We sell soft toys and have them made under contract. For next season we want a talking parrot on a perch for children from three years: it repeats what a child says, and its beak and wings move as it speaks.

1. Volume is 200,000 a year. It is a cheap impulse toy, so cost comes before refinement.
2. It is soft to hold, bright, and at most 280 mm wide, 240 mm deep and 330 mm high. With cells it weighs at most 400 g.
3. It stands on a table without falling on its face, and also hangs by a frame over the perch from a 5 mm display peg.
4. The beak opens at least 6 mm at its lip and the wing tips travel at least 25 mm, about twice a second.
5. Its own mechanical noise must stay out of the recording.
6. One control on the front turns everything on and off.
7. It runs on three AAA cells (IEC R03, up to 10.5 x 44.5 mm), 4.5 V, and draws at most 1.5 W. Opening the cell compartment needs a tool. A reversed cell must do no harm.
8. Children will hold the beak shut and force the wings. Nothing may pinch a finger or break.
9. It withstands a 30 N push on the head from the front and the side, a 70 N thumb on the control and on the underside, a 90 N pull on a foot, and a 70 N upward pull where the hanging frame meets the perch.
10. It is used indoors and must pass EN 71 and EN 62115.

The maker is a general toy factory with sewing and stuffing lines, plastics moulding, metal pressing, wire forming, painting, printing, electronics assembly and packing. Its suppliers cover castings, turned parts, fasteners, motors, textiles and electronic components.

## Design

**What the brief comes down to**

Moving the beak and wings takes little force. A child's hands set the loads. A wing of about 12 g, with its weight some 30 mm outboard of its pivot, needs 0.12 N x 30 / 12 = 0.3 N on a 12 mm lever. A child pressing that wing with 10 N at 80 mm puts 67 N on the same lever. The drive must therefore be weak, and separated from the hands by something that gives.

**1. Cells and sound go in the perch**

Cells in the bird would need a door through its soft coat and would put their weight high up. I put them in a hollow log, 204 mm long and 60 mm across, cut flat underneath. Cells, board and speaker lie in a row along it.

The bird leans forward, so an outrigger reaches 43 mm in front of the log's middle. It moves the tipping edge under the bird from 28 to about 37 mm.

The speaker fires down into a 26 x 5.5 mm duct that opens at the back, so a table can't shut it.

**2. A hard body under a sewn coat**

A stuffed body can't hold pivots in line. Two ABS shells with 1.2 mm walls carry the gearbox, beak and wing pivots, and the coat is stretched over them.

The shells sit on a hollow 26 x 16 mm post of the log, held by one M3 screw and a lock nut. A 30 N push at z = 185 mm bends the post's root with 30 x 145 = 4,350 N mm. Over a section modulus of about 590 mm³ that is 7 MPa. The motor's leads climb inside the post, so no wire crosses a moving joint.

**3. One motor, with a belt that slips**

Separate motors for beak and wings would add a motor, a driver and wires. One size 130 motor does both.

- Ratio: 18/6 on the belt, then 40/10 twice, gives 48:1. 6,000 rpm becomes 125 rpm, or 2.1 strokes a second.
- Torque: 0.6 mN m x 48 at 60% efficiency gives 17 mN m. Two wings and the beak's spring take about 0.8 N x 2.5 mm = 2 mN m. With friction I allow 5.

A worm would give the ratio in one stage, but a beak held shut would then stall the motor at 0.7 A. The 1 mm square rubber belt should slip first, at an estimated 45 mN m on the crank. It also keeps gear teeth out of the fastest stage. The motor stays off while the toy records.

A slipping belt still makes the motor draw 2.1 W. The controller must therefore read the motor's current, and switch the motor off for the rest of the speech when more than 0.2 A lasts half a second. This cut-off isn't in the model yet. At 4.5 V that is 0.9 W, or about 17 x 0.9 / 0.8 = 19 mN m on the crank. Beak and wings need 5, but held wings may trip it too. The delay lets the motor start. Both settings are to be confirmed by test.

**4. Wings on leaf springs**

An eccentric with 2.5 mm throw moves a sliding yoke through 5 mm. Its two pins work in forks 12 mm from the wing pivots, so both wings swing 23 degrees together.

A rigid yoke would carry the 67 N above. Each pin therefore stands on a tapered acetal leaf of about 0.5 N/mm. The slots in the shells stop a forced wing at -8 and +22 degrees. A leaf then bends about 6 mm and carries 3 N. At its root, 3 x 23.8 N mm on a 7.7 x 1.3 mm section gives 33 MPa before any notch effect. Both wings held ask 2 x 3 N x 2.5 mm = 15 mN m, so they don't stall the motor. The child's 800 N mm then meets the slot's edge 12 mm from the pivot, again with 67 N; that 1.2 mm wall is still to be worked out.

**5. A beak that is pushed open and sprung shut**

If the rod also closed the beak, the belt's 45 mN m over 2.5 mm would put 18 N on the rod's 15 mm lever and about 12 N on a finger at the lip, 22 mm from the pivot. The 1.5 mm wire rod instead lies in a slot and can only open the beak. A light spring shuts it with about 0.2 N. As it opens, it can still press a finger on the breast with 12 N or more, so the rod needs a spring link.

**6. One button, stopped before the switch bottoms**

The button works a latching switch in the battery lead. The switch latches at 1.5 mm and bottoms at 2.5. The board's edge and a floor rib stop the button at 2.4 mm, so they take the thumb's 70 N.

**7. Cells that can't be fitted wrongly to any effect**

A lip stands close beside each plus contact, and only a cell's 3.8 mm nub passes it, so a reversed cell makes no contact. The door has two tabs and a captive screw.

**8. The hanging frame**

A beaded PP arch stands on the log. Each foot is a saddle with its own screw, and its lug hooks behind a bracket. A 70 N pull acts 14 mm outboard of the screw. Levered about the lug and ignoring the bracket, the screw sees about 205 N. Over 4.1 mm of full thread, behind the screw's point, that is 205 / (π x 2.3 x 4.1) = 6.9 MPa. The hanger's closed foot carries the toy, and a barb only keeps it on.

**Making it**

At 200,000 a year, moulds pay for nearly every hard piece.

- Log, floor, door, brackets, shells, button, feet, beaks and gearbox: injection-moulded ABS. Inside corners are rounded, screw pillars are hollow and deep cores have draft. The log needs two large slides, as its barrel curves in below the axis.
- Arch, hanger and wing levers: PP, which bends before it breaks.
- Pulleys, output gear, beak crank and yoke: acetal. Middle gear and wing eccentric: PA6, so the main rubbing pairs are unlike plastics. Eye washers: also PA6.
- Eyes: PC, with stems staked over toothed washers.
- Crank shaft and wing pins: cold-headed steel. Beak rod and spring: stainless wire.
- Coat, wings and tail: die-cut plush, fur and felt, sewn by machine.
- Board: FR4, etched, with its parts placed by machine.
- Bought: motor, belt, cable tie, plain pins, switch, speaker, microphone and its sleeve, contacts, cells, wire, filling, 20 small screws, the door screw's retaining washer, and the M3 screw and nut.

**Putting it together**

1. Load motor, shafts, gears, belt and yoke into the gearbox case. Close it, then press on the eccentric and beak crank.
2. Pin each wing lever into its open shell.
3. Lay the left shell down. Add nut, gearbox, lower beak, spring and rod, then close the right shell and screw on the upper beak.
4. Pull the sewn skin over the head, glue its edges and close the back by hand. Tack the wings to their levers.
5. Glue the feet into the log. Lead the motor's plug down the post and screw the bird down from inside.
6. Fit arch, brackets and hanger, then button, board and microphone.
7. Plug in the four pairs of leads with the floor laid beside the log. Screw on the floor, add cells and door, and test.

Cells change through the door, and the board is reached through the floor. The gearbox is sewn in and isn't repairable.

**Check against the brief**

| Need | Verdict |
|---|---|
| Volume, low cost | Suited to moulding and sewing; not costed |
| Soft, bright | Bright: seven colours. Softness not shown: 1 mm of plush over hard ABS may need padding |
| 280 x 240 x 330 mm | Met: about 248 x 211 x 293 mm |
| 400 g | To be weighed: first estimate 295 g, a sum by pieces about 360 g |
| Stands | To be tested |
| Hangs on a 5 mm peg | Fits: hook 10 mm inside, 6 mm mouth; hanging to be tested |
| Beak 6 mm | Met: 5 mm x 22 / 15 = 7.3 mm |
| Wing tips 25 mm | Met: 80 mm x 0.40 rad = 32 mm |
| Twice a second | 2.1 at 6,000 rpm; to be tested on worn cells |
| Quiet recording | Motor off; to be tested |
| One control | Met: one button |
| AAA cells, tool, reversal | Met: saddles 10.6 mm, bay 51 mm; screwed door; a reversed cell stops 0.55 mm short of the plus contact |
| 1.5 W | Missed: the starting motor takes up to 4.5 V x 0.7 A = 3.2 W, and a beak held shut 0.8 W x 45 / 17 = 2.1 W, for the motor alone. The cut-off would end this after half a second, and hold a lasting load to 4.5 V x 0.2 A + 0.5 W for the speaker = 1.4 W plus the board's losses, still to be added. The starting current must be limited too. To be measured: motor about 0.8 W at rated load, speaker up to 0.5 W, and the cut-off |
| No pinching or breaking | Forces worked out above, but the rod still needs its spring link and the wing stops their calculation; to be tested |
| 30 N on head | Post 7 MPa; shells to be tested |
| 70 N on button and floor | To be tested |
| 90 N on a foot | About 0.2 MPa over some 420 mm² of glue; to be tested |
| 70 N at the frame's foot | Thread 6.9 MPa; to be tested |
| EN 71, EN 62115 | To be tested |

Weak spots:

- The button stops only 0.1 mm before the switch bottoms. Tolerances can use that up, so the stop must come earlier.
- The yoke's fork passes a shaft boss with about 0.25 mm to spare, and less than 0.1 mm when a lifted wing takes up the fork's play. The lower prong must be thinned.
- The wings stop wherever the speech ends.
- The coat's last seam is handwork.
- The slim arch will bend if a child pulls hard at its crown. Whether its 4.4 mm necks snap must be calculated.

design.py (build123d, millimetres) builds the pieces and their assembly, and ends with product, the parts list, where each made piece names the folder of its shop programs. Its other words: bodies: what moves as one, the first standing still; joins: how the copies of a body hold; joints: a tree, each at 0 in the pose drawn; holds_by: the pair that keeps a setting, or hand, or load; flexible: thin and springy; stops: copies that meet at the end of a range; loops: pins that close a linkage; couples: gears, screws, belts and cables; springs: their two ends; cables: drawn only; order: each copy with the way it comes from, and how far; show: about six seconds of the product at work; along: threaded on before the wire is fixed; in_place: wound, tied or threaded where it sits; yearly: how many are made in a year; spec: the ratings, loads, sizes and flows of such a product; turn: leaves its place by turning; drives: what moves each axis. Part 1 of 3:

FILE: design.py
"""Talking parrot on a perch: a plush bird that records speech and repeats it, beak and wings moving."""

from functools import cache
from math import acos, atan2, cos, degrees, hypot, pi, radians, sin, sqrt, tan

from build123d import *


DRAFT = 1.0
DEEP_DRAFT = 0.6  # wells, bosses and other slim cores
SHUT_DRAFT = 3  # where steel shuts on steel
CORNER_R, ROOT_R = 0.8, 0.5  # inside corners of the ABS mouldings, and the roots of their ribs

# Log
LOG_HALF, LOG_R, LOG_AXIS_Z = 102, 30, 10
LOG_TOP = LOG_AXIS_Z + LOG_R
LOG_WALL, LOG_EDGE_R, PAD_EDGE_R, OUTRIGGER_EDGE_R = 1.5, 1.5, 0.8, 2
END_SEAM_X, END_SEAM_W, END_SEAM_DEPTH = 99.4, 0.7, 0.25
LOG_ROOM_HALF = 27.1  # half width inside the rim
PAD_HALF, PAD_Y = 14.5, -31
PAD_SIDE = [(-26, 8), (PAD_Y, 8.2), (PAD_Y, 26.5), (-22, 34.4), (-15, 34.7), (-15, 30)]
OUTRIGGER_ROOT = (-22, [(55, 0), (97, 0), (91, 25), (61, 25)])  # y, and the outline in x and z
OUTRIGGER_TIP = (-43.3, [(69, 0), (88, 0), (82, 9), (70, 9)])
BUTTON_Z, BUTTON_W, BUTTON_H, BUTTON_PROUD, BUTTON_TRAVEL = 17.5, 17, 13, 4, 2.4
BUTTON_RIM, BUTTON_DISH = 1.8, 0.3
BUTTON_Y, BUTTON_FLANGE, PLUNGER_GRIP = -26.8, 1.2, 2.9
BUTTON_STOP_Y = BUTTON_Y + BUTTON_FLANGE + BUTTON_TRAVEL  # the board's edge and a rib of the floor stop the flange here
MIC_X, MIC_RISE, MIC_PORT_D = 38.5, 42, 2  # the port lies so many degrees above the log's axis
MIC_D, MIC_H, SLEEVE_D, SLEEVE_H = 6, 2.7, 8, 3.4
MIC = Location((MIC_X, 0, LOG_AXIS_Z), (90 - MIC_RISE, 0, 0)) * Pos(0, 0, LOG_R - LOG_WALL - SLEEVE_H - 0.1)
POST_W, POST_D, POST_TOP, POST_WALL, POST_CAP, POST_LEAD, POST_PLAY = 26, 16, 59, 1.8, 2, 1.2, 0.1  # the bird's tenon
POST_SCREW_L, POST_SCREW_HOLE, NUT_FLATS, NUT_CORNERS, NUT_H = 10, 3.4, 5.5, 6.4, 4  # M3 with an ISO 10511 nut
LEAD_X, LEAD_Y, LEAD_SLOT_W, PLUG_HOLE = -7, 5.2, 1.6, (6, 4.2)  # where the motor's leads and their plug enter the post
RIB_Z, RIB_T, RIB_X = 26, 0.9, 4.5  # ribs under the post

# Screws and their bosses
SCREW_D, SCREW_L, SCREW_HEAD_D, SCREW_HEAD_H = 2.3, 8, 4.4, 1.9
PILOT_D, CLEAR_D, BOSS_D, WELL_D, WELL_BORE = 1.85, 2.6, 5, 7.4, 5.4

# Floor, battery bay and door
FLOOR_Z, FLOOR_T, FLOOR_PLAY = 0.5, 1.5, 0.25
FLOOR_TOP = FLOOR_Z + FLOOR_T
TOWER_H, TOWER_SEAT_Z = 25, 23.2
TOWERS = [(x, y) for x in (-93, 93) for y in (-13, 13)] + [(-35, 0), (0, 17)]
LEDGES, LEDGE_W = (-82, -42, -17.5, 17.5, 48), 2  # x of the ribs on both walls that the screws pull the floor's edges against
REAR_LEDGE_X, OUTRIGGER_LEDGE = 78, (77, -39)
FLOOR_RIB_T, FLOOR_RIB_H, FLOOR_RIBS, KNEE_X = 1.3, 5.8, (-17.5, 0), 9
CELL_D, CELL_L, CELL_PITCH, CELL_Z = 10.3, 44.3, 11, 7.6  # IEC R03 (AAA)
CELLS = ((1, 1), (0, -1), (-1, 1))  # row, and the way along x that its plus pole points
BAY_X, BAY_L, BAY_W, BAY_ROOF, BAY_LIP = 50, 51, 34.4, 13.1, 1.8
CRADLE_X, CRADLE_Z, CRADLE_D = 17, 9.2, 10.6  # takes the largest R03 cell, 10.5
SLOT_GRIP, PLUS_WINDOW = 1.2, 4.2  # a lip stands close beside each plus dimple and only the 3.8 nub passes it: a cell that lies backwards makes no contact
DOOR_X0, DOOR_X1, DOOR_HALF, DOOR_SCREW_X = 20.8, 86.6, 19, 82.2
DOOR_TAB_Y, DOOR_TAB_W, DOOR_TAB_L = 9, 6, 2.4
DOOR_SEAT_Z, DOOR_CUP_Z, DOOR_NECK, KEEPER_T = 2.6, 3.8, 2.6, 0.5
DUCT_W, DUCT_H = 26, 5.5  # leads the sound from under the speaker out through the log's back
SPEAKER_X, SPEAKER_D, SPEAKER_H, SPEAKER_Z = -62, 29, 5, DUCT_H + FLOOR_T + 1
GRILLE_PITCH, GRILLE_W = 4, 2
CONTACT_T, CONTACT_H, CONTACT_W, DIMPLE_D, DIMPLE_TOP = 0.3, 10.5, 9, 3.6, 1.25
COIL_BASE_D, COIL_TIP_D, COIL_WIRE = 6.2, 4, 0.5
COIL_TOP = BAY_L - DIMPLE_TOP - CELL_L + 0.2  # free, it is 8 high: it presses the shortest cell, and the bay's lips stop a cell before it is solid
BARB, BARB_L = 0.3, 2
TAG_W, TAG_L, TAG_HOLE, SLOT_W = 3.6, 5.5, 1.2, 0.45

# Board and switch
BOARD_L, BOARD_T, BOARD_Y, BOARD_Z, BOARD_HOLE_X, BOARD_HOLE_D, BOARD_R = 42, 1.6, -8, 23.1, 17.5, 2.7, 1.5
BOARD_W = 2 * (BOARD_Y - BUTTON_STOP_Y)
SWITCH_Y, SWITCH_SIZE, PLUNGER_W, SWITCH_STROKE = -16, 8, 2.8, 2.5
SWITCH_PITCH, SWITCH_ROWS = 2.5, 5  # two poles, each a row of three pins along the plunger
SOCKET_X = 16
SOCKETS = {  # x and y on the board, step from pin 1 to pin 2, height: JST PH, JST ZH and two Molex PicoBlade
    "cells": (-SOCKET_X, 10.4, -2, 6), "motor": (0, 11.2, -1.5, 4.5), "speaker": (SOCKET_X, 11, -1.25, 4.2), "microphone": (-SOCKET_X, -11, 1.25, 4.2)}
WIRE_D = 0.9  # 28 AWG, PVC

# Feet
FOOT_X, FOOT_PEGS, FOOT_PEG_D = 29, (-10, 1), 2.6
TOE_PITCH = 6.5
TOE_ROWS = [(-18, 1, 1.3), (-16.5, 2.7, 3.4), (-13.5, 3.8, 4.6), (-8, 4.1, 4.9), (-2, 4, 4.7), (4, 3.4, 4), (7, 2.6, 3.2)]  # y, half width, height

# Arch, brackets and hanger
ARCH_R, ARCH_CENTRE_Z = 111, 140
ARCH_TOP = ARCH_CENTRE_Z + ARCH_R
FIRST_RING_Z, LEG_PITCH, LEG_BEADS, BOW_BEADS = 55, 15.2, 6, 9
LEG_BEAD_D, NECK_D, RING_D, RING_W, RING_GAP = 6.2, 4.4, 5.7, 1.1, 2.2
BOW_BEAD_D = 6.4
SPURS = [(60, 45, 14), (123, 0, 12)]  # height, rise, length
SPUR_D = 2
BAR_Z0, BAR_Z1, BAR_HALF, BAR_END, BAR_POCKET_END = 41.5, 49, 4, 114.5, 109.5
ARCH_SCREW_X, SADDLE_END = 97, 100.4  # each foot is screwed down on the log's crown
BRACKET_X0, BRACKET_X1, BRACKET_HALF, BRACKET_TOP, BRACKET_WALL, BRACKET_R = 82, 95, 8, 54, 1.6, 1.9
BRACKET_SCREW_X, BRACKET_SEAT_Z = 85.6, 37.9
CROWN_HALF, CROWN_T, LUG_T = 3, 4.8, 3.5  # the crown is square, so that the hanger can't turn on it
HANGER_W, HANGER_FRONT, HANGER_BACK, HANGER_FOOT = 4.4, -4.9, 4, -7
SCROLL_Y, SCROLL_Z, SCROLL_R, SCROLL_D, SCROLL_RISE, SCROLL_TURN = -4.4, 0.3, 30, 2.2, 12, 50
CURL_R, CURL_TURN = 5.5, 220
HOOK_R, HOOK_Z, HOOK_D, SLOT_TOP, SLOT_PLAY, HANGER_BARB = 7, 33, 4, 17, 0.05, 0.45

# Bird. Each rib is an ellipse over the plush: front y, z, back y, z and half width
RIBS = (
    (-68, 206, -60, 207, 4), (-80, 201, -45, 205, 16.5), (-90, 189, -31, 197, 28), (-91, 174, -20, 184, 34),
    (-86, 157, -8, 171, 38), (-80, 140, 7, 160, 42), (-77, 120, 22, 147, 48), (-74, 98, 34, 132, 52),
    (-63, 74, 44, 116, 51), (-43, 53.5, 52, 100, 47), (-16, 42, 58, 86, 40), (12, 41.5, 62, 75, 30),
    (37, 46.5, 63, 66, 18), (55, 54, 61, 60, 4))
PLUSH_T, FUR_T, LINING_T, FELT_T = 1, 1, 0.5, 1  # pile and backing as one smooth layer
SHELL_WALL, WELL_FLOOR = 1.2, 1.5
SEAM = Location((0, 57, 57), (45, 0, 0))  # y leaves the seam between flank and back, z runs up the bird
SIDE_SEAM = [(70, 44), (-60, 174)]  # y and z: up the flank, to the middle of the face patch
BROW_END, CHEEK_END = [(-86, 171), (-92, 177.5), (-110, 177.5)], [(-84, 164), (-110, 164)]  # under the upper beak
CENTRE_SEAM, GUSSET_HALF, VENT_END, BELLY_END_Y = 0.05, 13.5, 23, -9.5
CHIN_Z, CHIN_R = 142, 12  # the breast closes round the open lower beak
ARMHOLE_Y, ARMHOLE_Z, ARMHOLE_D, ARMHOLE_RUN, ARMHOLE_X = -4, 117.7, 18, 20, 53  # a slot down the side seam that passes the wing's paddle
SEAM_ALLOWANCE = 6  # on back-coated knitted plush; the flat patterns have it, the panels as drawn don't
FACE = [(-87.5, 172), (-85.5, 183), (-78, 192), (-65, 196), (-53, 193), (-45, 183), (-43, 171), (-48, 161), (-60, 156), (-73, 154.5), (-83, 161)]  # the patch, in y and z
EYE = Location((31.4, -68.4, 174.5)) * Rot(0, 0, -23) * Rot(0, 85, 0)
EYE_D, EYE_H, EYE_RIM = 15, 5, 1.4
EYE_STEM_D, EYE_STAKE, EYE_GRIP, EYE_HOLE_D = 3, 0.8, 1.1, 4  # the washer's teeth bite into the plush
EYE_SEAT_D, EYE_SEAT_X = 16, 25  # a well in the shell takes the washer
WASHER_T, WASHER_HUB_D, WASHER_HUB_H, WASHER_TEETH, TOOTH_D, TOOTH_H = 1.2, 9, 1.2, 12, 1.4, 0.3
EYE_STEM_L = EYE_GRIP + WASHER_T + WASHER_HUB_H
CREST = Location((0, -54, 198), (-9, 0, 0))  # on the seam round the crown
CREST_RIBS = ((-4, 20, 5, 20.5, 3.5), (-10, 17, 13, 18, 10), (-16, 11, 20.5, 12, 16.5), (-21, 5, 24.5, 5.5, 21), (-25, 0, 26.5, 0, 23.8), (-28, -4, 28, -4, 25.5))
TAIL = SEAM * Location((0, 0, 3), (-90, 0, 0))
TAIL_ROOT, TAIL_WHORL = [(-11, 3.5), (11, 3.5)], (0, -22)
TAIL_HEM = [(29, 46), (18, 62), (0, 69), (-18, 62), (-29, 46)]
TAIL_FELT = [(-9, 1.9), (9, 1.9), (14, 12), (19, 32), (9, 42), (0, 45), (-9, 42), (-19, 32), (-14, 12)]
FELT_CORNER_R = 2

WISP_PITCH, TIP_W, PARTING_W = 5, 0.5, 1.5
WISP_SHORT, WISP_PARTING = (0, 5, 1, 7, 3, 0, 6), (15, 10, 19, 12, 16)  # how far tips and partings lie inside the hem, in turn

# Beak. Rows: height, half width, reach in front of BEAK_Y
BEAK_Y, BEAK_WALL = -83, 1.7
BEAK_ROWS = [(149, 4.5, 20.5), (155, 10, 23), (162, 14, 24), (170, 14.8, 22.5), (178, 12.5, 18), (184, 8.5, 13), (188, 3.5, 8.5)]
MOUTH_LINE = [(-103, 149.5), (-98.5, 155.5), (-94, 161), (-89, 163.2), (-80, 163.5)]
JAW_CENTRE, JAW_HALF, JAW_R, JAW_ROUND, JAW_WALL = (-79, 160), 12.5, 16, 10.5, 2
JAW_LINE = [(-100, 154), (-92, 154.5), (-87, 157.8), (-80, 159.3)]
BEAK_PIVOT, BEAK_LEVER, BEAK_LEVER_ANGLE, BEAK_SLOT_ANGLE = (-72, 155), 15, 35, 21
ROD_PLATE = [(-80, 152.4), (-71, 151.2), (-53.5, 156.8), (-58.3, 167.5), (-71.5, 161.2), (-80, 158.2)]

# Wings. In a wing's frame x runs back, y up and z outward
WING_X, WING_Y, WING_Z, WING_LEVER, WING_HUB = 38, -4, 115, 12, 4  # pivot
WING = Location((57, WING_Y, WING_Z)) * Rot(0, 0, 4) * Rot(0, 83, 0) * Rot(0, 0, 90)
CUSHION = Location((0, 0, 6), (2, 2, 0)) * Rot(-90, 0, 0) * Rot(0, 0, -90)  # the wing's ribs, from the shoulder down, lie in this frame
WING_RIBS = ((-24, 12, -18, 18, 3), (-28, 3, -8, 21, 8), (-31, -10, 8, 23, 11), (-32, -26, 27, 23, 12.5), (-31, -44, 48, 18, 12.5),
             (-29, -64, 68, 7, 11.5), (-24, -88, 86, -10, 10), (0, -110, 104, -34, 7.5), (40, -120, 116, -66, 5))
WING_WHORL = (-30, 50)  # the pile runs away from here
WING_HEM = [(-24, -66), (-19, -48), (-8, -48), (12, -53), (30, -62), (52, -78), (68, -68), (86, -56), (94, -38), (84, -16)]
WING_TOP = [(74, 40), (-45, 40), (-45, -21)]
COVERT_HEM = [(-17, -54), (-4, -57), (20, -63), (46, -72), (72, -56)]
PINION_HEM = [(-17, -75), (-9, -73), (-4, -69), (12, -69), (20, -78), (42, -80), (60, -70)]
TIER_DEPTH = 36  # from the hem to the seam, under the tier above
TIER_PILE = 0.6  # the blue and the teal pile are this much of the crimson's length
LINING_HEM = [(-21.5, -80), (-11, -77), (-3, -66), (14, -60), (50, -56), (76, -40), (78, -8)]
LINING_SEAM = [(72, 0), (45, 15.5), (15, 20.5), (-10, 17.5), (-20, 12), (-26, 0), (-28, -25), (-25, -60)]
LINING_SLOT_L, LINING_SLOT_W = 18, 12  # passes the paddle
FILLING_Y = -25  # a row of stitches keeps the wing's filling above this
PADDLE = [(-12, -17), (24, -14), (46, -6), (42, 7), (22, 9), (12, 6.5), (-12, 6.5)]
PADDLE_EYES = [(-6, -11), (16, -8), (36, 0)]
PADDLE_T, LEVER_H = 1.6, 9
FORK_ROOT, FORK_THROAT, FORK_TIP, FORK_MOUTH = 9.9, 15, 18.5, 8  # from the pivot; the mouth is wider than the yoke's stroke
WING_SLOT = (-6.8, 9.4)  # from the pivot's height: stops at -8 and 22 degrees
LUG_HALF, PIN_HEAD_D, PIN_HEAD_H, PIN_WAY_D = 4.4, 3.2, 1, 3.8

# Drive. Places are (y, z); every shaft lies along x
MODULE, PINION_TEETH, WHEEL_TEETH, SHIFT, BACKLASH = 0.5, 10, 40, 0.35, 0.15
GEAR_CENTRES = MODULE * (PINION_TEETH + WHEEL_TEETH) / 2 - 0.1  # the play in their bores lets the wheels move 0.2 apart
SHAFT_D, RUN_D, PIN_CHAMFER = 2, 2.2, 0.2  # running holes and teeth are greased
PRESS_D = 1.97  # on a straight knurl, whose crests stand at 2.17
JOURNAL_D, GEAR_SEAT_D, COLLAR_D, COLLAR_L, OUTPUT_FACE = 2.5, 3, 3.6, 0.8, -1.8  # the crank shaft's steps: no bore passes a knurl of its own size
LEAD_IN = 0.6
SMALL_PULLEY_D, LARGE_PULLEY_D, BELT_T, BELT_X, BELT_CENTRES, BELT_ANGLE = 6, 18, 1, 4.3, 22, -20
THROW, ECCENTRIC_D, ECCENTRIC_ANGLE, CRANK_D = 2.5, 10, 125, 10
ROD_D, ROD_X, ROD_BEND_R, ROD_LEG = 1.5, 15, 2.2, 5
BOX_ROOM, BOX_WALL, BOX_TOP = 8, 1.5, 132
BOX_HALF = BOX_ROOM + BOX_WALL
GEAR_ROOM, GEAR_HALF, SHEAVE_HALF, CRANK_T = 6.5, 6.3, 1.7, 3.4
MOTOR_X, MOTOR_D, MOTOR_FLATS, MOTOR_L, MOTOR_TAG = -2, 20.4, 15.4, 25, 7  # size 130 as FF-130, with its tags on the end face
MOTOR_PLAY, MOTOR_END_PLAY = 0.1, 0.3
YOKE_Y, YOKE_T, YOKE_STEM, YOKE_PIN_D = -9.1, 2, 6, 3
YOKE_Z0, YOKE_Z1, YOKE_WEB, YOKE_LEAF_T, YOKE_ROOT_R = 99.5, 132.6, 2.4, 1.3, 1
YOKE_LEAF = [(YOKE_WEB / 2, 8), (18.5, 2.5), (22, YOKE_T)]  # x and width: it tapers so that it is evenly stressed
TIE_X, TIE_W, TIE_T = -22, 2.5, 1


def polar(start, length, angle):
    return start[0] + length * cos(radians(angle)), start[1] + length * sin(radians(angle))


CRANK = (-22, 113)
MIDDLE = polar(CRANK, GEAR_CENTRES, -90)
PULLEY = polar(MIDDLE, GEAR_CENTRES, -90)
MOTOR = polar(PULLEY, BELT_CENTRES, BELT_ANGLE)
ECCENTRIC = polar(CRANK, THROW, ECCENTRIC_ANGLE)
CRANK_PIN = polar(CRANK, THROW, 0)
BEAK_PIN = polar(BEAK_PIVOT, BEAK_LEVER, BEAK_LEVER_ANGLE)
ROD_L = hypot(BEAK_PIN[0] - CRANK_PIN[0], BEAK_PIN[1] - CRANK_PIN[1])
ROD_ANGLE = degrees(atan2(BEAK_PIN[1] - CRANK_PIN[1], BEAK_PIN[0] - CRANK_PIN[0]))
SPRING_D, SPRING_WIRE, SPRING_L, SPRING_HOOK, SPRING_X, SPRING_EYE_D = 3.5, 0.25, 20, 3, -11.4, 1.5
SPRING_ANGLE, SPRING_PEG_D, HOOK_ROOM = 150, 2, 5.6  # the hook lies between the peg's pillar and a sleeve of the other shell
SPRING_PEG = polar(BEAK_PIN, SPRING_L + 2 * SPRING_HOOK, SPRING_ANGLE + 180)
BOX_OUTLINE = [(-33.1, BOX_TOP, 8), (-33.1, 74.5, 10), (-14, 72, 4), (10, 72, 3), (10, 89.2, 3), (-4, 89.2, 3), (-10.9, 93.2, 2.5), (-10.9, BOX_TOP, 2)]  # inside: y, z, radius
BOX_SCREWS = [(-37.4, 119), (-37.4, 88), (14.3, MOTOR[1])]
EAR_T, EAR_SPIGOT_D, BUSH_D = 3, 3.8, 4.2
BOX_PEGS, BOX_PEG_D = [(-16, 128), (-20, 78.5)], 3
GUIDES_Z, GUIDE_H = (100.5, 126), 3.5
SHELL_SCREWS = [(-22, 164), (40, 72), (-42, 70)]
SHELL_RIBS = [45, -70, -135]  # the way, in degrees, that a rib runs from each screw's pillar to the rim
BEAK_SCREW, BEAK_GRIP, BEAK_SEAT_X, BEAK_THREAD = (-75, 170), 0.95, 2.15, 5.1
SPIGOT_X, SHELL_SEAT_X, SHELL_THREAD_X, SHELL_GATE = 2, 3.8, -4.4, (-16.5, 109.5)
SHELF_T, SHELF_WEB = 2.2, 1.2
PALATE_Z, PALATE_Y = 162.3, -77  # a rib along the top of the mouth, which ties its corners
MOUTH = [(-100, 141), (-69, 141), (-72, 148), (-75, 152), (-75, PALATE_Z), (-100, PALATE_Z)]
TONGUE_T, TONGUE_H, BEAK_PIN_L, WING_PIN_L, GEAR_PIN_L, CRANK_SHAFT_L = 1.7, 9, 36, 9.5, 20, 26

BASE = (Align.CENTER, Align.CENTER, Align.MIN)


def across(x, place=(0, 0)):
    """A plane square to the shafts: its own x and y are the product's y and z."""
    return Plane((x, *place), x_dir=(0, 1, 0), z_dir=(1, 0, 0))


def facing(y):
    """A plane that looks forward: its own x and y are the product's x and z."""
    return Plane((0, y, 0), x_dir=(1, 0, 0), z_dir=(0, -1, 0))


def taper(start, end, d, draft=0.0):
    """A round plug from start to end, d across at start, that widens by the draft."""
    way = Vector(end) - Vector(start)
    seat = Plane(start, z_dir=way)
    if not draft:
        return Solid.make_cylinder(d / 2, way.length, seat)
    return Solid.make_cone(d / 2, d / 2 + way.length * tan(radians(draft)), way.length, seat)


def lead_in(mouth, way, d):
    """The chamfer at the mouth of a hole that runs along way; it begins a little outside."""
    way = Vector(way)
    return taper(Vector(mouth) + way * (LEAD_IN + 0.1), Vector(mouth) - way * 0.1, d - 0.2, 45)


def block(x0, x1, y0, y1, z0, z1):
    return Solid.make_box(abs(x1 - x0), abs(y1 - y0), abs(z1 - z0), Plane((min(x0, x1), min(y0, y1), min(z0, z1))))


def prism(plane, outline, depth, draft=0.0):
    """A straight-sided outline raised from the plane by depth; it narrows by the draft."""
    ring = [Vector(*p) for p in outline]
    hand = 1 if sum(a.cross(b).Z for a, b in zip(ring, ring[1:] + ring[:1])) > 0 else -1
    top = []
    for a, p, b in zip(ring[-1:] + ring, ring, ring[1:] + ring[:1]):
        m, n = (Vector(0, 0, hand).cross(side).normalized() for side in (p - a, b - p))
        top.append(p + (m + n) * (abs(depth) * tan(radians(draft)) / (1 + m.dot(n))) + Vector(0, 0, depth))
    return facets([plane.from_local_coords(p) for p in ring], [plane.from_local_coords(p) for p in top])


def facets(foot, top):
    """The solid between two outlines whose sides are parallel."""
    sides = [(foot[k - 1], foot[k], top[k], top[k - 1]) for k in range(len(foot))]
    return Solid(Shell([Face(Wire.make_polygon(corners)) for corners in (foot, top, *sides)])).fix()


def oblong(x0, x1, y0, y1):
    return [(x0, y0), (x1, y0), (x1, y1), (x0, y1)]


def level(shape, axis, at):
    """The edges that lie wholly at one place along an axis."""
    return shape.edges().filter_by(lambda edge: all(abs((edge @ t).dot(axis.direction) - at) < 1e-3 for t in (0, 0.3, 1)))


def eased(plug, axis, at, r):
    """A plug with the edges of one end rounded."""
    return plug.fillet(r, level(plug, axis, at))


def log_barrel(r=LOG_R):
    return Solid.make_cylinder(r, 300, Plane((-150, 0, LOG_AXIS_Z), x_dir=(0, 0, -1), z_dir=(1, 0, 0)))


# ---------------------------------------------------------------- the bird's form

def ribs(lift, rows=RIBS):
    """The ribs moved outward by lift, square to the surface: middle, the way to the back, and half width."""
    ring = [Vector(0, *r[:2]) for r in rows] + [Vector(0, *r[2:4]) for r in reversed(rows)]
    moved = []
    for a, p, b in zip(ring[-1:] + ring, ring, ring[1:] + ring[:1]):
        along = (p - a).normalized() * (b - p).length + (b - p).normalized() * (p - a).length
        moved.append(p + along.cross(Vector(1, 0, 0)).normalized() * lift)
    middles = [(ring[k] + ring[-1 - k]) / 2 for k in range(len(rows))]
    out = []
    for k, row in enumerate(rows):
        middle, way = (moved[k] + moved[-1 - k]) / 2, (moved[-1 - k] - moved[k]) / 2
        if k in (0, len(rows) - 1):
            half = row[4] * way.length / (ring[k] - middles[k]).length
        else:
            normal = way.cross(Vector(1, 0, 0)).normalized()
            steps = [((rows[j + 1][4] - rows[j][4]), (middles[j + 1] - middles[j]).dot(normal)) for j in (k - 1, k)]
            slope = tan(sum(atan2(*step) for step in steps) / 2)
            half = row[4] + lift * hypot(1, slope) + slope * (middle - middles[k]).dot(normal)
        out.append((middle, way, half))
    return out


def rib_arc(middle, way, half, side):
    """Half a rib, from the back round one side to the front."""
    turns = [k * pi / 8 for k in range(9)]
    points = [middle + way * cos(t) + Vector(side * half * sin(t), 0, 0) for t in turns]
    return Edge.make_spline(points, [Vector(way_x * side * half, 0, 0) for way_x in (1, -1)], parameters=turns, scale=False)


@cache
def form(lift, rows=RIBS):
    """The whole bird, or its crest or wing, lift above the face of the plush."""
    turns = [k * pi / 8 for k in range(17)]
    return Solid.make_loft([
        Wire([Edge.make_spline([m + way * cos(t) + Vector(half * sin(t), 0, 0) for t in turns[:-1]], periodic=True, parameters=turns)])
        for m, way, half in ribs(lift, rows)])


@cache
def half_form(lift, side, past=0):
    """One side of the bird; past carries it on beyond the middle."""
    wires = []
    for m, way, half in ribs(lift):
        shift = Vector(-side * past, 0, 0)
        corners = [m - way, m - way + shift, m + way + shift, m + way] if past else [m - way, m + way]
        wires.append(Wire([rib_arc(m, way, half, side), *(Edge.make_line(a, b) for a, b in zip(corners, corners[1:]))]))
    return Solid.make_loft(wires)


def armhole(side, grow=0):
    with BuildPart(mode=Mode.PRIVATE) as peg:
        with BuildSketch(across(side * 30, polar((ARMHOLE_Y, ARMHOLE_Z), ARMHOLE_RUN / 2, -45))):
            SlotCenterToCenter(ARMHOLE_RUN, ARMHOLE_D + 2 * grow, rotation=-45)
        extrude(amount=side * 40)
    return peg.part.solid()


@cache
def plush():
    """The whole coat, with a short sleeve at each wing root."""
    with BuildPart() as coat:
        add(form(0))
        add([armhole(side, PLUSH_T) for side in (1, -1)])
        add(form(-PLUSH_T), mode=Mode.SUBTRACT)
        add([armhole(side) for side in (1, -1)], mode=Mode.SUBTRACT)
    return coat.part.solid()


def face_outline():
    with BuildSketch(mode=Mode.PRIVATE) as patch:
        with BuildLine():
            Spline(*FACE, periodic=True)
        make_face()
    return patch.sketch.face()


def side_outline(*corners):
    """Seen from the side: what lies between the side seam and the corners, round the face patch."""
    with BuildSketch(mode=Mode.PRIVATE) as side:
        with BuildLine():
            Polyline(*SIDE_SEAM, *corners, close=True)
        make_face()
        add(face_outline(), mode=Mode.SUBTRACT)
    return side.sketch.face()


def back_outline():
    return side_outline(*BROW_END, *[tuple((CREST * Pos(0, y, 0)).position)[1:] for y in (-51, 129)])


def flank_outline():
    return side_outline(*CHEEK_END, (CHEEK_END[-1][0], 30), (SIDE_SEAM[0][0], 30))


def patch_outline():
    with BuildSketch(mode=Mode.PRIVATE) as patch:
        add(face_outline())
        with Locations(tuple((EYE * Pos(0, 0, -EYE_GRIP / 4)).position)[1:]):
            Circle(EYE_HOLE_D / 2, mode=Mode.SUBTRACT)
    return patch.sketch.face()


def breast_outline():
    """Seen from the front."""
    with BuildSketch(mode=Mode.PRIVATE) as bib:
        Polygon(*oblong(-30, 30, 30, CHIN_Z + CHIN_R - 2), align=None)
        with Locations((0, CHIN_Z + CHIN_R)):
            SlotOverall(2 * GUSSET_HALF - 1, 2 * CHIN_R, mode=Mode.SUBTRACT)
    return bib.sketch.face()


def panel(seat, outline, *limits):
    """The part of the coat over an outline drawn on seat, within six limits."""
    with BuildPart() as cut:
        add(plush())
        add(block(*limits), mode=Mode.INTERSECT)
        extrude(seat * outline, 110, seat.z_dir, mode=Mode.INTERSECT)
    return cut.part


@cache
def make_back_plush_right():
    return panel(across(0), back_outline(), CENTRE_SEAM, ARMHOLE_X, -100, 100, 30, 220)


def make_back_plush_left():
    return mirrored(make_back_plush_right())


@cache
def make_flank_plush_right():
    return panel(across(0), flank_outline(), GUSSET_HALF, ARMHOLE_X, -100, 100, 30, 220)


def make_flank_plush_left():
    return mirrored(make_flank_plush_right())


@cache
def make_face_plush_right():
    """A round patch, set into the seam between back and flank."""
    return panel(across(0), patch_outline(), CENTRE_SEAM, ARMHOLE_X, -100, 100, 30, 220)


def make_face_plush_left():
    return mirrored(make_face_plush_right())


def make_breast_plush():
    return panel(facing(0), breast_outline(), -GUSSET_HALF, GUSSET_HALF, -100, BELLY_END_Y, 30, 220)


def make_vent_plush():
    with BuildPart() as vent:
        add(plush().moved(SEAM.inverse()))
        add(block(-GUSSET_HALF, GUSSET_HALF, -60, -FELT_T, -20, VENT_END), mode=Mode.INTERSECT)
    return vent.part


def mirrored(shape):
    with BuildPart() as other:
        add(mirror(shape, Plane.YZ, mode=Mode.PRIVATE))
    return other.part


def other_side(place):
    """Where the mirrored twin of a piece stands."""
    seat = Plane(place)
    flip = lambda v, s=1: (-s * v.X, s * v.Y, s * v.Z)
    return Location(Plane(flip(seat.origin), x_dir=flip(seat.x_dir, -1), z_dir=flip(seat.z_dir)))


def make_crest_fur():
    """One patch of long pile, sewn into the crown over a pinch of filling and brushed back."""
    with BuildPart() as crest:
        add(form(0, CREST_RIBS))
        add(form(-FUR_T, CREST_RIBS), mode=Mode.SUBTRACT)
        split(bisect_by=Plane.XY)
    return crest.part


def make_crest_filling():
    with BuildPart() as filling:
        add(form(-FUR_T - 0.1, CREST_RIBS))
        split(bisect_by=Plane.XY.offset(0.5))
        add(form(0.1 - PLUSH_T).moved(CREST.inverse()), mode=Mode.SUBTRACT)
    return filling.part


def fringe(hem, whorl, pile):
    """The tips of the wisps along a hem, and the partings between them; all point away from the whorl."""
    spokes = [(degrees(atan2(v - whorl[1], u - whorl[0])), hypot(u - whorl[0], v - whorl[1])) for u, v in hem]
    first, last = spokes[0][0], spokes[-1][0]
    steps, points = 2 * round(radians(abs(last - first)) * spokes[len(hem) // 2][1] / WISP_PITCH), []
    for k in range(steps + 1):
        angle = first + (last - first) * k / steps
        (a, near), (b, far) = min(zip(spokes, spokes[1:]), key=lambda pair: (angle - pair[0][0]) * (angle - pair[1][0]))
        inside = WISP_PARTING if k % 2 else WISP_SHORT
        point = polar(whorl, near + (far - near) * (angle - a) / (b - a) - pile * inside[k // 2 % len(inside)], angle)
        points += [polar(point, way * (PARTING_W if k % 2 else TIP_W) / 2, angle + 90) for way in (-1, 1)]
    return points


def fringed(hem, corners, whorl=WING_WHORL, pile=1):
    with BuildSketch(mode=Mode.PRIVATE) as pelt:
        with BuildLine():
            Polyline(*fringe(hem, whorl, pile), *corners, close=True)
        make_face()
    return pelt.sketch.face()


def cushion(lift):
    """The padded wing, lift above the face of its fur."""
    return form(lift, WING_RIBS).moved(CUSHION)


def wing_outline():
    """All above the hem; the shoulder and the leading edge lie inside it."""
    return fringed(WING_HEM, WING_TOP)


@cache
def make_wing_fur_right():
    """The outer side of the wing's pocket: sewn to the lining round the shoulder, with its pile hanging over the other tiers."""
    with BuildPart() as pelt:
        add(cushion(0))
        add(cushion(-FUR_T), mode=Mode.SUBTRACT)
        extrude(wing_outline(), 30, (0, 0, 1), mode=Mode.INTERSECT)
    return pelt.part


@cache
def make_wing_filling_right():
    with BuildPart() as filling:
        add(cushion(-FUR_T - 0.05))
        split(bisect_by=Plane.XY.offset(2 * FUR_T))
        split(bisect_by=facing(FILLING_Y), keep=Keep.BOTTOM)
    return filling.part


def flat(outline, thickness=FUR_T):
    with BuildPart() as blank:
        extrude(outline, thickness, (0, 0, 1))
    return blank.part


@cache
def make_wing_lining_right():
    """The inner side of the pocket; its pile hangs down over the log."""
    hem = fringe(LINING_HEM, WING_WHORL, 1)
    with BuildSketch(mode=Mode.PRIVATE) as side:
        with BuildLine():
            Polyline(*hem, LINING_SEAM[0])
            Spline(*LINING_SEAM, hem[0])
        make_face()
        SlotCenterPoint((LINING_SLOT_L / 2, 0), (0, 0), LINING_SLOT_W, mode=Mode.SUBTRACT)
    return flat(side.sketch.face(), LINING_T)


def tier_outline(hem):
    return fringed(hem, [Vector(end) + (Vector(WING_WHORL) - Vector(end)).normalized() * TIER_DEPTH for end in (hem[-1], hem[0])], pile=TIER_PILE)


def make_covert_fur_right():
    return flat(tier_outline(COVERT_HEM))


def make_pinion_fur_right():
    return flat(tier_outline(PINION_HEM))


def make_wing_fur_left():
    return mirrored(make_wing_fur_right())


def make_wing_filling_left():
    return mirrored(make_wing_filling_right())


def make_wing_lining_left():
    return mirrored(make_wing_lining_right())


def make_covert_fur_left():
    return mirrored(make_covert_fur_right())


def make_pinion_fur_left():
    return mirrored(make_pinion_fur_right())


def make_tail_fur():
    return flat(fringed(TAIL_HEM, TAIL_ROOT, TAIL_WHORL))


def make_tail_felt():
    with BuildPart() as stiffener:
        with BuildSketch() as blank:
            Polygon(*TAIL_FELT, align=None)
            fillet(blank.vertices(), FELT_CORNER_R)
        extrude(amount=FELT_T, dir=(0, 0, 1))
    return stiffener.part


# ---------------------------------------------------------------- face and feet

def eye_dome(*stem_end):
    """A hollow dome on a stem."""
    with BuildPart() as eye:
        with BuildSketch(Plane.XZ):
            with BuildLine():
                Polyline((0, EYE_H), *stem_end, (EYE_STEM_D / 2, EYE_H - 2.2))
                ThreePointArc((EYE_STEM_D / 2, EYE_H - 2.2), (3.8, 1.8), (EYE_D / 2 - 2, 0))
                Polyline((EYE_D / 2 - 2, 0), (EYE_D / 2 - 0.2, 0), (EYE_D / 2, EYE_RIM))
                TangentArc((0.5, EYE_H), (EYE_D / 2, EYE_RIM), tangent=(1, 0))
                Line((0.5, EYE_H), (0, EYE_H))
            make_face()
        revolve(axis=Axis.Z)
    return eye.part


def make_eye():
    """The stem's end is heat-staked into the washer's countersink, and holds 90 N."""
    return eye_dome((0, -EYE_STEM_L), (EYE_STEM_D / 2 + EYE_STAKE, -EYE_STEM_L), (EYE_STEM_D / 2, EYE_STAKE - EYE_STEM_L))


def make_eye_washer():
    """As wide as the eye: its teeth clamp the plush against the eye's rim, and it lies in a well of the shell."""
    hole, play, hub, top = EYE_STEM_D / 2 + 0.05, 0.05, WASHER_HUB_D / 2, WASHER_HUB_H + WASHER_T
    with BuildPart() as washer:
        add(spun((EYE_STEM_D / 2 + EYE_STAKE, 0), (hub - 0.5, 0), (hub, WASHER_HUB_H), (EYE_D / 2, WASHER_HUB_H), (EYE_D / 2, top), (hole, top), (hole, EYE_STAKE - play)))
        with Locations((0, 0, top)), PolarLocations(EYE_D / 2 - 1.3, WASHER_TEETH):
            Cone(TOOTH_D / 2, 0.3, TOOTH_H, align=BASE)
    return washer.part


def beak_form(wall=0):
    rows = BEAK_ROWS if not wall else [*BEAK_ROWS[:-2], (BEAK_ROWS[-2][0] - 0.5, *BEAK_ROWS[-2][1:])]
    with BuildPart(mode=Mode.PRIVATE) as horn:
        for z, half, reach in rows:
            with BuildSketch(Plane((0, BEAK_Y, z), x_dir=(0, 1, 0), z_dir=(0, 0, 1))):
                Ellipse(reach - wall * 1.15, half - wall * 1.1)
        loft()
    return horn.part.solid()


def mouth_cut():
    with BuildPart(mode=Mode.PRIVATE) as gape:
        with BuildSketch(across(-20)):
            with BuildLine():
                Spline(*MOUTH_LINE)
                Polyline(MOUTH_LINE[-1], (-50, 164), (-50, 140), (MOUTH_LINE[0][0] - 1, 140), MOUTH_LINE[0])
            make_face()
        extrude(amount=40, dir=(1, 0, 0))
    return gape.part.solid()


def beak_tongue():
    """A rib that runs back between the shells, where their top screw passes through it."""
    y, z = BEAK_SCREW
    with BuildPart(mode=Mode.PRIVATE) as tongue:
        add(prism(facing(y + 5), oblong(-TONGUE_T / 2, TONGUE_T / 2, z - TONGUE_H / 2, z + TONGUE_H / 2), 45, -DEEP_DRAFT))
    return tongue.part.solid()


def tongue_eye():
    return taper((-TONGUE_T, *BEAK_SCREW), (30, *BEAK_SCREW), CLEAR_D)


@cache
def beak_hollow():
    """All that is taken from the solid horn: its inside, the mouth and the head behind it."""
    with BuildPart(mode=Mode.PRIVATE) as hollow:
        add([beak_form(BEAK_WALL), mouth_cut()])
        add(form(0))
        add(beak_tongue(), mode=Mode.SUBTRACT)
    return hollow.part


def make_upper_beak():
    with BuildPart() as beak:
        add(beak_form())
        add(beak_hollow(), mode=Mode.SUBTRACT)
        add(beak_tongue() & block(-5, 5, BEAK_Y - 8, 0, 100, 200))
        add(tongue_eye(), mode=Mode.SUBTRACT)
    return beak.part


def jaw_form(wall=0):
    with BuildPart(mode=Mode.PRIVATE) as bowl:
        with BuildSketch(across(0, JAW_CENTRE)):
            Circle(JAW_R - wall)
        extrude(amount=JAW_HALF - wall, both=True)
        fillet(bowl.edges().filter_by(GeomType.CIRCLE), JAW_ROUND - wall)
    return bowl.part.solid()


def jaw_hollow():
    """The scoop, and the gap between the two levers behind it."""
    inside = JAW_HALF - JAW_WALL
    with BuildPart(mode=Mode.PRIVATE) as hollow:
        add(jaw_form(JAW_WALL))
        add(prism(Plane.XY.offset(JAW_CENTRE[1] - 9), oblong(0.3 - inside, inside - 0.3, JAW_CENTRE[0] + 3.5, -50), 40, -DEEP_DRAFT))
    return hollow.part


def make_lower_beak():
    """The rod lies in a slot and only opens the beak. The spring shuts it with 0.2 N, so it can't pinch."""
    slot_end = polar(BEAK_PIVOT, BEAK_LEVER, BEAK_LEVER_ANGLE - BEAK_SLOT_ANGLE)
    with BuildPart() as jaw:
        add(jaw_form())
        with BuildSketch(across(0)):
            with BuildLine():
                Spline(*JAW_LINE)
                Polyline(JAW_LINE[-1], (JAW_CENTRE[0] + 4, JAW_LINE[-1][1]), (JAW_CENTRE[0] + 4, 130), (JAW_LINE[0][0], 130), JAW_LINE[0])
            make_face()
        extrude(amount=20, both=True, mode=Mode.INTERSECT)
        with BuildSketch(across(0)):  # levers for the rod and the spring
            for end, width in ((BEAK_PIN, 4.6), ((JAW_CENTRE[0] + 0.5, JAW_CENTRE[1] - 3.6), 5.4)):
                SlotCenterPoint(tuple((a + b) / 2 for a, b in zip(BEAK_PIVOT, end)), end, width)
        extrude(amount=JAW_HALF, both=True)
        with BuildSketch(across(0)) as plate:  # the rod's lever is a deep plate
            Polygon(*ROD_PLATE, align=None)
            fillet(plate.vertices(), 2.2)
        extrude(amount=JAW_HALF, dir=(1, 0, 0))
        add(jaw_hollow(), mode=Mode.SUBTRACT)
        add([taper((-20, *BEAK_PIVOT), (20, *BEAK_PIVOT), RUN_D), taper((-20, *BEAK_PIN), (0, *BEAK_PIN), SPRING_EYE_D)], mode=Mode.SUBTRACT)
        with BuildSketch(across(0)):
            SlotCenterPoint(tuple((a + b) / 2 for a, b in zip(BEAK_PIN, slot_end)), slot_end, ROD_D + 0.25)
        extrude(amount=JAW_HALF, mode=Mode.SUBTRACT)
    return jaw.part


def make_foot():
    with BuildPart() as foot:
        for toe in (0, 1, -1):
            for y, half, high in TOE_ROWS:
                spread = TOE_PITCH * (1 - (y - TOE_ROWS[0][0]) / 70)
                y += 0.8 * abs(toe)
                with BuildSketch(facing(y)):
                    with Locations((toe * spread, LOG_AXIS_Z + sqrt(LOG_R ** 2 - y * y) - 0.6)):
                        Ellipse(high - 0.3 * abs(toe), half, rotation=-90)
            loft()
        add(log_barrel(), mode=Mode.SUBTRACT)
        for y in FOOT_PEGS:
            top = LOG_AXIS_Z + sqrt(LOG_R ** 2 - y * y)
            add(taper((0, y, top - 3.4), (0, y, top + 1.2), FOOT_PEG_D))
    return foot.part


# ---------------------------------------------------------------- perch

def outrigger(wall=0):
    rings = []
    for (y, outline), step in ((OUTRIGGER_ROOT, 0), (OUTRIGGER_TIP, wall)):
        moves = [(wall * 1.2, -wall), (-wall * 1.4, -wall), (-wall, -wall * 1.2), (wall, -wall * 1.2)]
        rings.append(Wire.make_polygon([(x + dx, y + step + (z + dz) / 15, z + dz) for (x, z), (dx, dz) in zip(outline, moves)]))
    return Solid.make_loft(rings, ruled=True)


def log_outside():
    with BuildPart(mode=Mode.PRIVATE) as log:
        add(log_barrel())
        lean = 60 * tan(radians(DEEP_DRAFT))
        add(prism(Plane.XY.offset(-30), [(LOG_HALF + lean, 60), (-LOG_HALF - lean, 60), (lean - LOG_HALF, -60), (LOG_HALF - lean, -60)], 100), mode=Mode.INTERSECT)
        fillet(log.edges().filter_by(GeomType.ELLIPSE), LOG_EDGE_R)
        split(bisect_by=Plane.XY)
        split(bisect_by=Plane.XZ)
        mirror(about=Plane.XZ)
        with BuildSketch(Plane.XZ):  # the seam round each end
            with Locations(*[(side * END_SEAM_X, LOG_TOP) for side in (1, -1)]):
                Polygon((0, -END_SEAM_DEPTH), (END_SEAM_W, END_SEAM_DEPTH), (-END_SEAM_W, END_SEAM_DEPTH), align=None)
        revolve(axis=Axis((0, 0, LOG_AXIS_Z), (1, 0, 0)), mode=Mode.SUBTRACT)
        with BuildPart(mode=Mode.PRIVATE) as pad:
            add(prism(across(-20), PAD_SIDE, 40))
            add(prism(facing(-10), oblong(-PAD_HALF - 0.3, PAD_HALF + 0.3, 0, 50), 30, DRAFT), mode=Mode.INTERSECT)
            fillet([edge for edge in pad.edges() if edge.center().Z > LOG_AXIS_Z and hypot(edge.center().Y, edge.center().Z - LOG_AXIS_Z) > LOG_R], PAD_EDGE_R)
        add(pad.part)
        with BuildPart(mode=Mode.PRIVATE) as foot:
            add(outrigger())
            fillet([edge for edge in foot.edges() if edge.center().Z > 1 and edge.center().Y < OUTRIGGER_ROOT[0] - 1], OUTRIGGER_EDGE_R)
        add([foot.part, log_post()])
        fillet(log.edges(Select.NEW).filter_by(lambda edge: edge.center().Z > 0.1), CORNER_R)
    return log.part


def post_root():
    """Ribs from the post's root to both walls; the outer two also stay the board's bosses against the button."""
    foot, half = Plane.XY.offset(RIB_Z), RIB_T / 2
    outlines = [oblong(x - half, x + half, -LOG_R, LOG_R) for x in (-BOARD_HOLE_X, -RIB_X, RIB_X, BOARD_HOLE_X)] + [oblong(-BOARD_HOLE_X, BOARD_HOLE_X, -half, half)]
    return [prism(foot, outline, LOG_TOP - RIB_Z, -DEEP_DRAFT) for outline in outlines]


def rib_roots():
    """A cove on both sides of each cross rib, where it meets the barrel."""
    inner, half = LOG_R - LOG_WALL, RIB_T / 2 + 0.1
    with BuildPart(mode=Mode.PRIVATE) as coves:
        with BuildSketch(Plane.XZ):
            with Locations(*[(x, LOG_AXIS_Z + inner) for x in (-BOARD_HOLE_X, -RIB_X, RIB_X, BOARD_HOLE_X)]):
                Rectangle(2 * (half + 0.7 * CORNER_R), 1.4 * CORNER_R)
                with Locations(*[(way * (half + 0.9 * CORNER_R), -0.9 * CORNER_R) for way in (1, -1)]):
                    Circle(1.05 * CORNER_R, mode=Mode.SUBTRACT)
        revolve(axis=Axis((0, 0, LOG_AXIS_Z), (1, 0, 0)))
        split(bisect_by=Plane.XY.offset(RIB_Z))
    return coves.part


def ledges():
    """Ribs up the walls, whose lower ends carry the floor's edges."""
    inner, foot = LOG_ROOM_HALF - LEDGE_W, Plane.XY.offset(FLOOR_TOP)
    places = [(x, side * inner) for x in LEDGES for side in (1, -1)] + [(REAR_LEDGE_X, inner), OUTRIGGER_LEDGE]
    return [prism(foot, oblong(x - RIB_T / 2, x + RIB_T / 2, y, 1.2 * y), RIB_Z - 0.5 - foot.origin.Z, -DEEP_DRAFT) for x, y in places]

def log_room():
    """The inside of the log, less its bosses, the ribs under the post and the two that take the microphone."""
    inner, high = LOG_R - LOG_WALL, LOG_ROOM_HALF - 0.2
    spring = LOG_AXIS_Z + sqrt(inner ** 2 - high ** 2)
    with BuildPart(mode=Mode.PRIVATE) as room:
        with BuildSketch(across(0)):
            with BuildLine():
                Polyline((-high, spring), (-LOG_ROOM_HALF, -1), (LOG_ROOM_HALF, -1), (high, spring))
                ThreePointArc((high, spring), (0, LOG_AXIS_Z + inner), (-high, spring))
            make_face()
        extrude(amount=LOG_HALF, both=True)
        add(prism(Plane.XY.offset(-1), oblong(LOG_WALL + 0.2 - LOG_HALF, LOG_HALF - LOG_WALL - 0.2, -50, 50), 50, DEEP_DRAFT), mode=Mode.INTERSECT)
        fillet(room.edges().filter_by(lambda edge: abs(edge.center().X) > LOG_HALF - 3 and edge.center().Z > 0), CORNER_R)
        with BuildPart(mode=Mode.PRIVATE) as bay:
            add(prism(across(-20), [(-high, spring), (0.1 - high, 27.9), (-21.3, 32.7), (-15, 33), (-15, spring)], 40))
            add(prism(Plane.XY, oblong(LOG_WALL - PAD_HALF, PAD_HALF - LOG_WALL, -40, 0), 40, DEEP_DRAFT), mode=Mode.INTERSECT)
        bosses = [(x, y, TOWER_H) for x, y in TOWERS] + [(side * BOARD_HOLE_X, BOARD_Y, BOARD_Z) for side in (1, -1)]
        root = prism(Plane.XY.offset(RIB_Z), oblong(0.2 - POST_W / 2, POST_W / 2 - 0.2, 0.2 - POST_D / 2, POST_D / 2 - 0.2), LOG_TOP - RIB_Z, -DEEP_DRAFT)
        add([root, *(taper((x, y, z), (x, y, LOG_TOP), BOSS_D, DEEP_DRAFT) for x, y, z in bosses)], mode=Mode.SUBTRACT)
        fillet(room.edges(Select.NEW), ROOT_R + 0.1)
        add(rib_roots(), mode=Mode.SUBTRACT)
        toe = outrigger(LOG_WALL)
        add([bay.part, toe.fillet(CORNER_R, toe.edges().filter_by(lambda edge: edge.center().Z > 0 and edge.center().Y < OUTRIGGER_ROOT[0] - 1))])
        add([*post_root(), *ledges()], mode=Mode.SUBTRACT)
        seats = [side * x for x in (BRACKET_SCREW_X, ARCH_SCREW_X) for side in (1, -1)]
        for x, y, z in bosses:
            ceiling = LOG_AXIS_Z + sqrt(inner ** 2 - y * y)
            add(taper((x, y, ceiling - 0.6), (x, y, z - 0.5), PILOT_D - 0.1, DEEP_DRAFT))
        for x in seats:
            add(taper((x, 0, BRACKET_SEAT_Z), (x, 0, LOG_TOP), BOSS_D + 1.6, 10), mode=Mode.SUBTRACT)
            add(taper((x, 0, BRACKET_SEAT_Z - 1), (x, 0, LOG_TOP + 0.01), CLEAR_D))
        for side in (1, -1):
            x = MIC_X + side * (SLEEVE_D / 2 + 0.45)
            add(prism(Plane.XY.offset(MIC.position.Z - 1), oblong(x - 0.55, x + 0.55, -LOG_R, MIC.position.Y + 1), 14, -DEEP_DRAFT), mode=Mode.SUBTRACT)
        x, y, cap = POST_W / 2 - POST_WALL, POST_D / 2 - POST_WALL, POST_TOP - POST_CAP
        bore = prism(Plane.XY.offset(cap), oblong(-x, x, -y, y), RIB_Z - 1 - cap, -DEEP_DRAFT)
        add(bore.fillet(CORNER_R, bore.edges() - level(bore, Axis.Z, RIB_Z - 1)))
        add(taper((0, 0, cap - 1), (0, 0, POST_TOP + 1), POST_SCREW_HOLE))
        add(block(LEAD_X - PLUG_HOLE[0] / 2, LEAD_X + PLUG_HOLE[0] / 2, y - 0.2 - PLUG_HOLE[1], y - 0.2, cap - 1, POST_TOP + 1))
        for side in (1, -1):
            for y in FOOT_PEGS:
                top = LOG_AXIS_Z + sqrt(LOG_R ** 2 - y * y)
                add(taper((side * FOOT_X, y, top - 4), (side * FOOT_X, y, top + 1), FOOT_PEG_D + 0.1))
    return room.part


def log_post():
    """The hollow tenon that the bird is screwed down on. Its sides and top follow the draft of the socket in the shells."""
    x, y, slope = POST_W / 2, POST_D / 2, tan(radians(DEEP_DRAFT))
    half = [(x, 0), (x - y * slope, y - x * slope), (0, y), (y * slope - x, y - x * slope)]
    outline, shoulder = half + [(-a, -b) for a, b in half], POST_TOP - POST_LEAD
    with BuildPart(mode=Mode.PRIVATE) as post:
        add(prism(Plane.XY.offset(shoulder), outline, LOG_TOP - 2 - shoulder))
        add(prism(Plane.XY.offset(shoulder), outline, 2 * POST_LEAD, 35))
        roof = [(-POST_W, 0), (POST_W, 0), (POST_W, POST_TOP - POST_W * slope), (0, POST_TOP), (-POST_W, POST_TOP - POST_W * slope)]
        add(prism(facing(POST_D), roof, 2 * POST_D), mode=Mode.INTERSECT)
    return post.part


def log_ports():
    """The button's hole and the microphone's port in the front, and the mouth of the sound duct in the back."""
    with BuildPart(mode=Mode.PRIVATE) as ports:
        for y, grow in ((PAD_Y + 5, 0.2), (PAD_Y - 1, 0.3)):
            with BuildSketch(facing(y)):
                with Locations((0, BUTTON_Z)):
                    Ellipse(BUTTON_W / 2 + grow, BUTTON_H / 2 + grow)
        loft()
        y, z = polar((0, LOG_AXIS_Z), LOG_R - LOG_WALL, 180 - MIC_RISE)
        add(taper((MIC_X, y + 2, z), (MIC_X, -LOG_R, z), MIC_PORT_D))
        mouth = oblong(SPEAKER_X - DUCT_W / 2 - 0.5, SPEAKER_X + DUCT_W / 2 + 0.5, -1, DUCT_H + 0.2)
        add(prism(facing(LOG_R + 1), mouth, 5, SHUT_DRAFT))
    return ports.part


def make_log():
    with BuildPart() as log:
        add(log_outside())
        add(log_room(), mode=Mode.SUBTRACT)
        add(log_ports(), mode=Mode.SUBTRACT)
    return log.part


def oval(grow0, z0, grow1, z1):
    with BuildPart(mode=Mode.PRIVATE) as plug:
        for grow, z in ((grow0, z0), (grow1, z1)):
            with BuildSketch(Plane.XY.offset(z)):
                Ellipse(BUTTON_W / 2 + grow, BUTTON_H / 2 + grow)
        loft()
    return plug.part


def make_button():
    """Its z points out of the log, from the face of the flange."""
    high = BUTTON_Y - PAD_Y + BUTTON_PROUD
    with BuildPart() as button:
        add(oval(0, 0, -0.12, high))
        fillet(button.edges().sort_by(Axis.Z)[-1], 1.3)
        add(oval(-BUTTON_RIM - 1.2, high - BUTTON_DISH, -BUTTON_RIM, high), mode=Mode.SUBTRACT)
        with BuildSketch():  # flange
            Ellipse(BUTTON_W / 2 + 1.3, BUTTON_H / 2 + 1.3)
        extrude(amount=-BUTTON_FLANGE)
        add(oval(-1.35, -BUTTON_FLANGE, -1.5, high - 1.6), mode=Mode.SUBTRACT)
        add(taper((0, 0, -BUTTON_FLANGE), (0, 0, high - 1), 5.3, DEEP_DRAFT))  # socket for the switch
        add(block(*[way * (PLUNGER_W / 2 - 0.03) for way in (-1, 1, -1, 1)], -BUTTON_FLANGE, PLUNGER_GRIP - BUTTON_FLANGE), mode=Mode.SUBTRACT)
        add(taper((0, 0, high - 1.6), (0, 0, 0), 2.4, DEEP_DRAFT), mode=Mode.SUBTRACT)
    return button.part


def make_arch_bracket():
    """Built as the right one stands; the left one is turned half round."""
    x0, x1, w = BRACKET_X0, BRACKET_X1, BRACKET_WALL
    roof, low = Plane.XY.offset(BRACKET_TOP), LOG_TOP - 3 - BRACKET_TOP
    with BuildPart() as bracket:
        cheek = BAR_HALF + 0.3 + w
        add(prism(roof, [(x0, -BRACKET_HALF), (x0 + w, -BRACKET_HALF), (x0 + w, -cheek), (x1 - w, -cheek), (x1 - w, -BRACKET_HALF), (x1, -BRACKET_HALF),
                         (x1, BRACKET_HALF), (x1 - w, BRACKET_HALF), (x1 - w, cheek), (x0 + w, cheek), (x0 + w, BRACKET_HALF), (x0, BRACKET_HALF)], low, -DEEP_DRAFT))
        fillet([edge for edge in bracket.edges().group_by(Axis.Z)[-1] if abs(edge.center().Y) > BRACKET_HALF - 0.1], BRACKET_R)
        add(prism(roof.offset(-w), oblong(x0 + w, x1 - w, w - cheek, cheek - w), low, -DEEP_DRAFT), mode=Mode.SUBTRACT)
        add(prism(Plane.XY.offset(BAR_Z1 + 0.1), oblong(x1 - 3, x1 + 2, -BAR_HALF - 0.15, BAR_HALF + 0.15), low, -DEEP_DRAFT), mode=Mode.SUBTRACT)
        add(taper((BRACKET_SCREW_X, 0, LOG_TOP - 1), (BRACKET_SCREW_X, 0, BRACKET_TOP - 1), BOSS_D, DEEP_DRAFT))
        add(taper((BRACKET_SCREW_X, 0, BRACKET_TOP - w), (BRACKET_SCREW_X, 0, LOG_TOP - 2), PILOT_D - 0.17, DEEP_DRAFT), mode=Mode.SUBTRACT)
        add(log_barrel(), mode=Mode.SUBTRACT)
    return bracket.part


def arch_joints():
    """The necks of one side, from the foot to the crown, as vectors (x, 0, z)."""
    leg = [(ARCH_R, FIRST_RING_Z + k * LEG_PITCH) for k in range(LEG_BEADS + 1)]
    start = degrees(atan2(leg[-1][1] - ARCH_CENTRE_Z, ARCH_R))
    return [Vector(x, 0, z) for x, z in leg + [polar((0, ARCH_CENTRE_Z), ARCH_R, start + (90 - start) * k / BOW_BEADS) for k in range(1, BOW_BEADS + 1)]]


def turned(start, way, outline):
    """An outline of (along, radius) points and (point, point) arcs, turned about the line from start."""
    with BuildPart(mode=Mode.PRIVATE) as spindle:
        with BuildSketch(Plane(start, x_dir=way, z_dir=(0, 1, 0))):
            with BuildLine():
                here = (outline[0][0], 0)
                for step in outline:
                    here = (ThreePointArc(here, *step) if isinstance(step[0], tuple) else Line(here, step)) @ 1
                Polyline(here, (here.X, 0), (outline[0][0], 0))
            make_face()
        revolve(axis=Axis(start, way))
    return spindle.part.solid()


def arch_seat(side):
    """The log's crown under a foot, which makes it a saddle, and the pilot for its screw."""
    x = side * ARCH_SCREW_X
    return log_barrel() + taper((x, 0, BRACKET_SEAT_Z + SCREW_L + 0.8), (x, 0, LOG_TOP - 1), PILOT_D - 0.15, DEEP_DRAFT)


def make_arch():
    joints, neck, ring, g = arch_joints(), NECK_D / 2, RING_D / 2, RING_GAP / 2
    rings = [(-g - RING_W / 2, neck + 0.1), ((-g, ring), (-g + RING_W / 2, neck + 0.1)), (g - RING_W / 2, neck + 0.1), ((g, ring), (g + RING_W / 2, neck + 0.1))]
    with BuildPart() as arch:
        beads = []
        for k, (a, b) in enumerate(zip(joints, joints[1:])):
            length, belly = (b - a).length, (LEG_BEAD_D if k < LEG_BEADS else BOW_BEAD_D) / 2
            beads.append(turned(a, b - a, [(0.5, neck - 0.2), ((length / 2, belly), (length - 0.5, neck - 0.2))]))
            beads.append(turned(a, b - joints[k - 1] if k else b - a, rings))
        add(beads)
        add(taper((ARCH_R, 0, BAR_Z1 - 1), (ARCH_R, 0, FIRST_RING_Z), NECK_D))
        for z, rise, length in SPURS:
            x, top = polar((ARCH_R + 1, z - 2 * sin(radians(rise))), length, rise)
            add(taper((x, 0, top), (ARCH_R + 1, 0, z - 2 * sin(radians(rise))), SPUR_D - 0.4, 1.5))
        lug = BRACKET_X1 - BRACKET_WALL - 0.15  # hooks behind the bracket's end wall
        bar = [(BAR_END, BAR_Z0), (BAR_END, BAR_Z1), (lug, BAR_Z1), (lug, BAR_Z1 + 3), (lug - LUG_T, BAR_Z1 + 3), (lug - LUG_T, LOG_TOP - 0.5), (SADDLE_END, LOG_TOP - 0.5), (SADDLE_END, BAR_Z0)]
        for way in (1, -1):
            add(prism(Plane.XZ, bar, way * BAR_HALF, DRAFT))
            add(prism(Plane.XZ.offset(way), oblong(lug - 1, BAR_POCKET_END, BAR_Z0 + 1.6, BAR_Z1 - 1.6), way * BAR_HALF, -DRAFT), mode=Mode.SUBTRACT)
        add(taper((ARCH_SCREW_X, 0, BAR_Z0), (ARCH_SCREW_X, 0, BAR_Z1 - 1), BOSS_D))
        add(arch_seat(1), mode=Mode.SUBTRACT)
        mirror(about=Plane.YZ)
        add(block(-CROWN_HALF, CROWN_HALF, -CROWN_T / 2, CROWN_T / 2, ARCH_TOP - CROWN_T / 2, ARCH_TOP + CROWN_T / 2))
    return arch.part
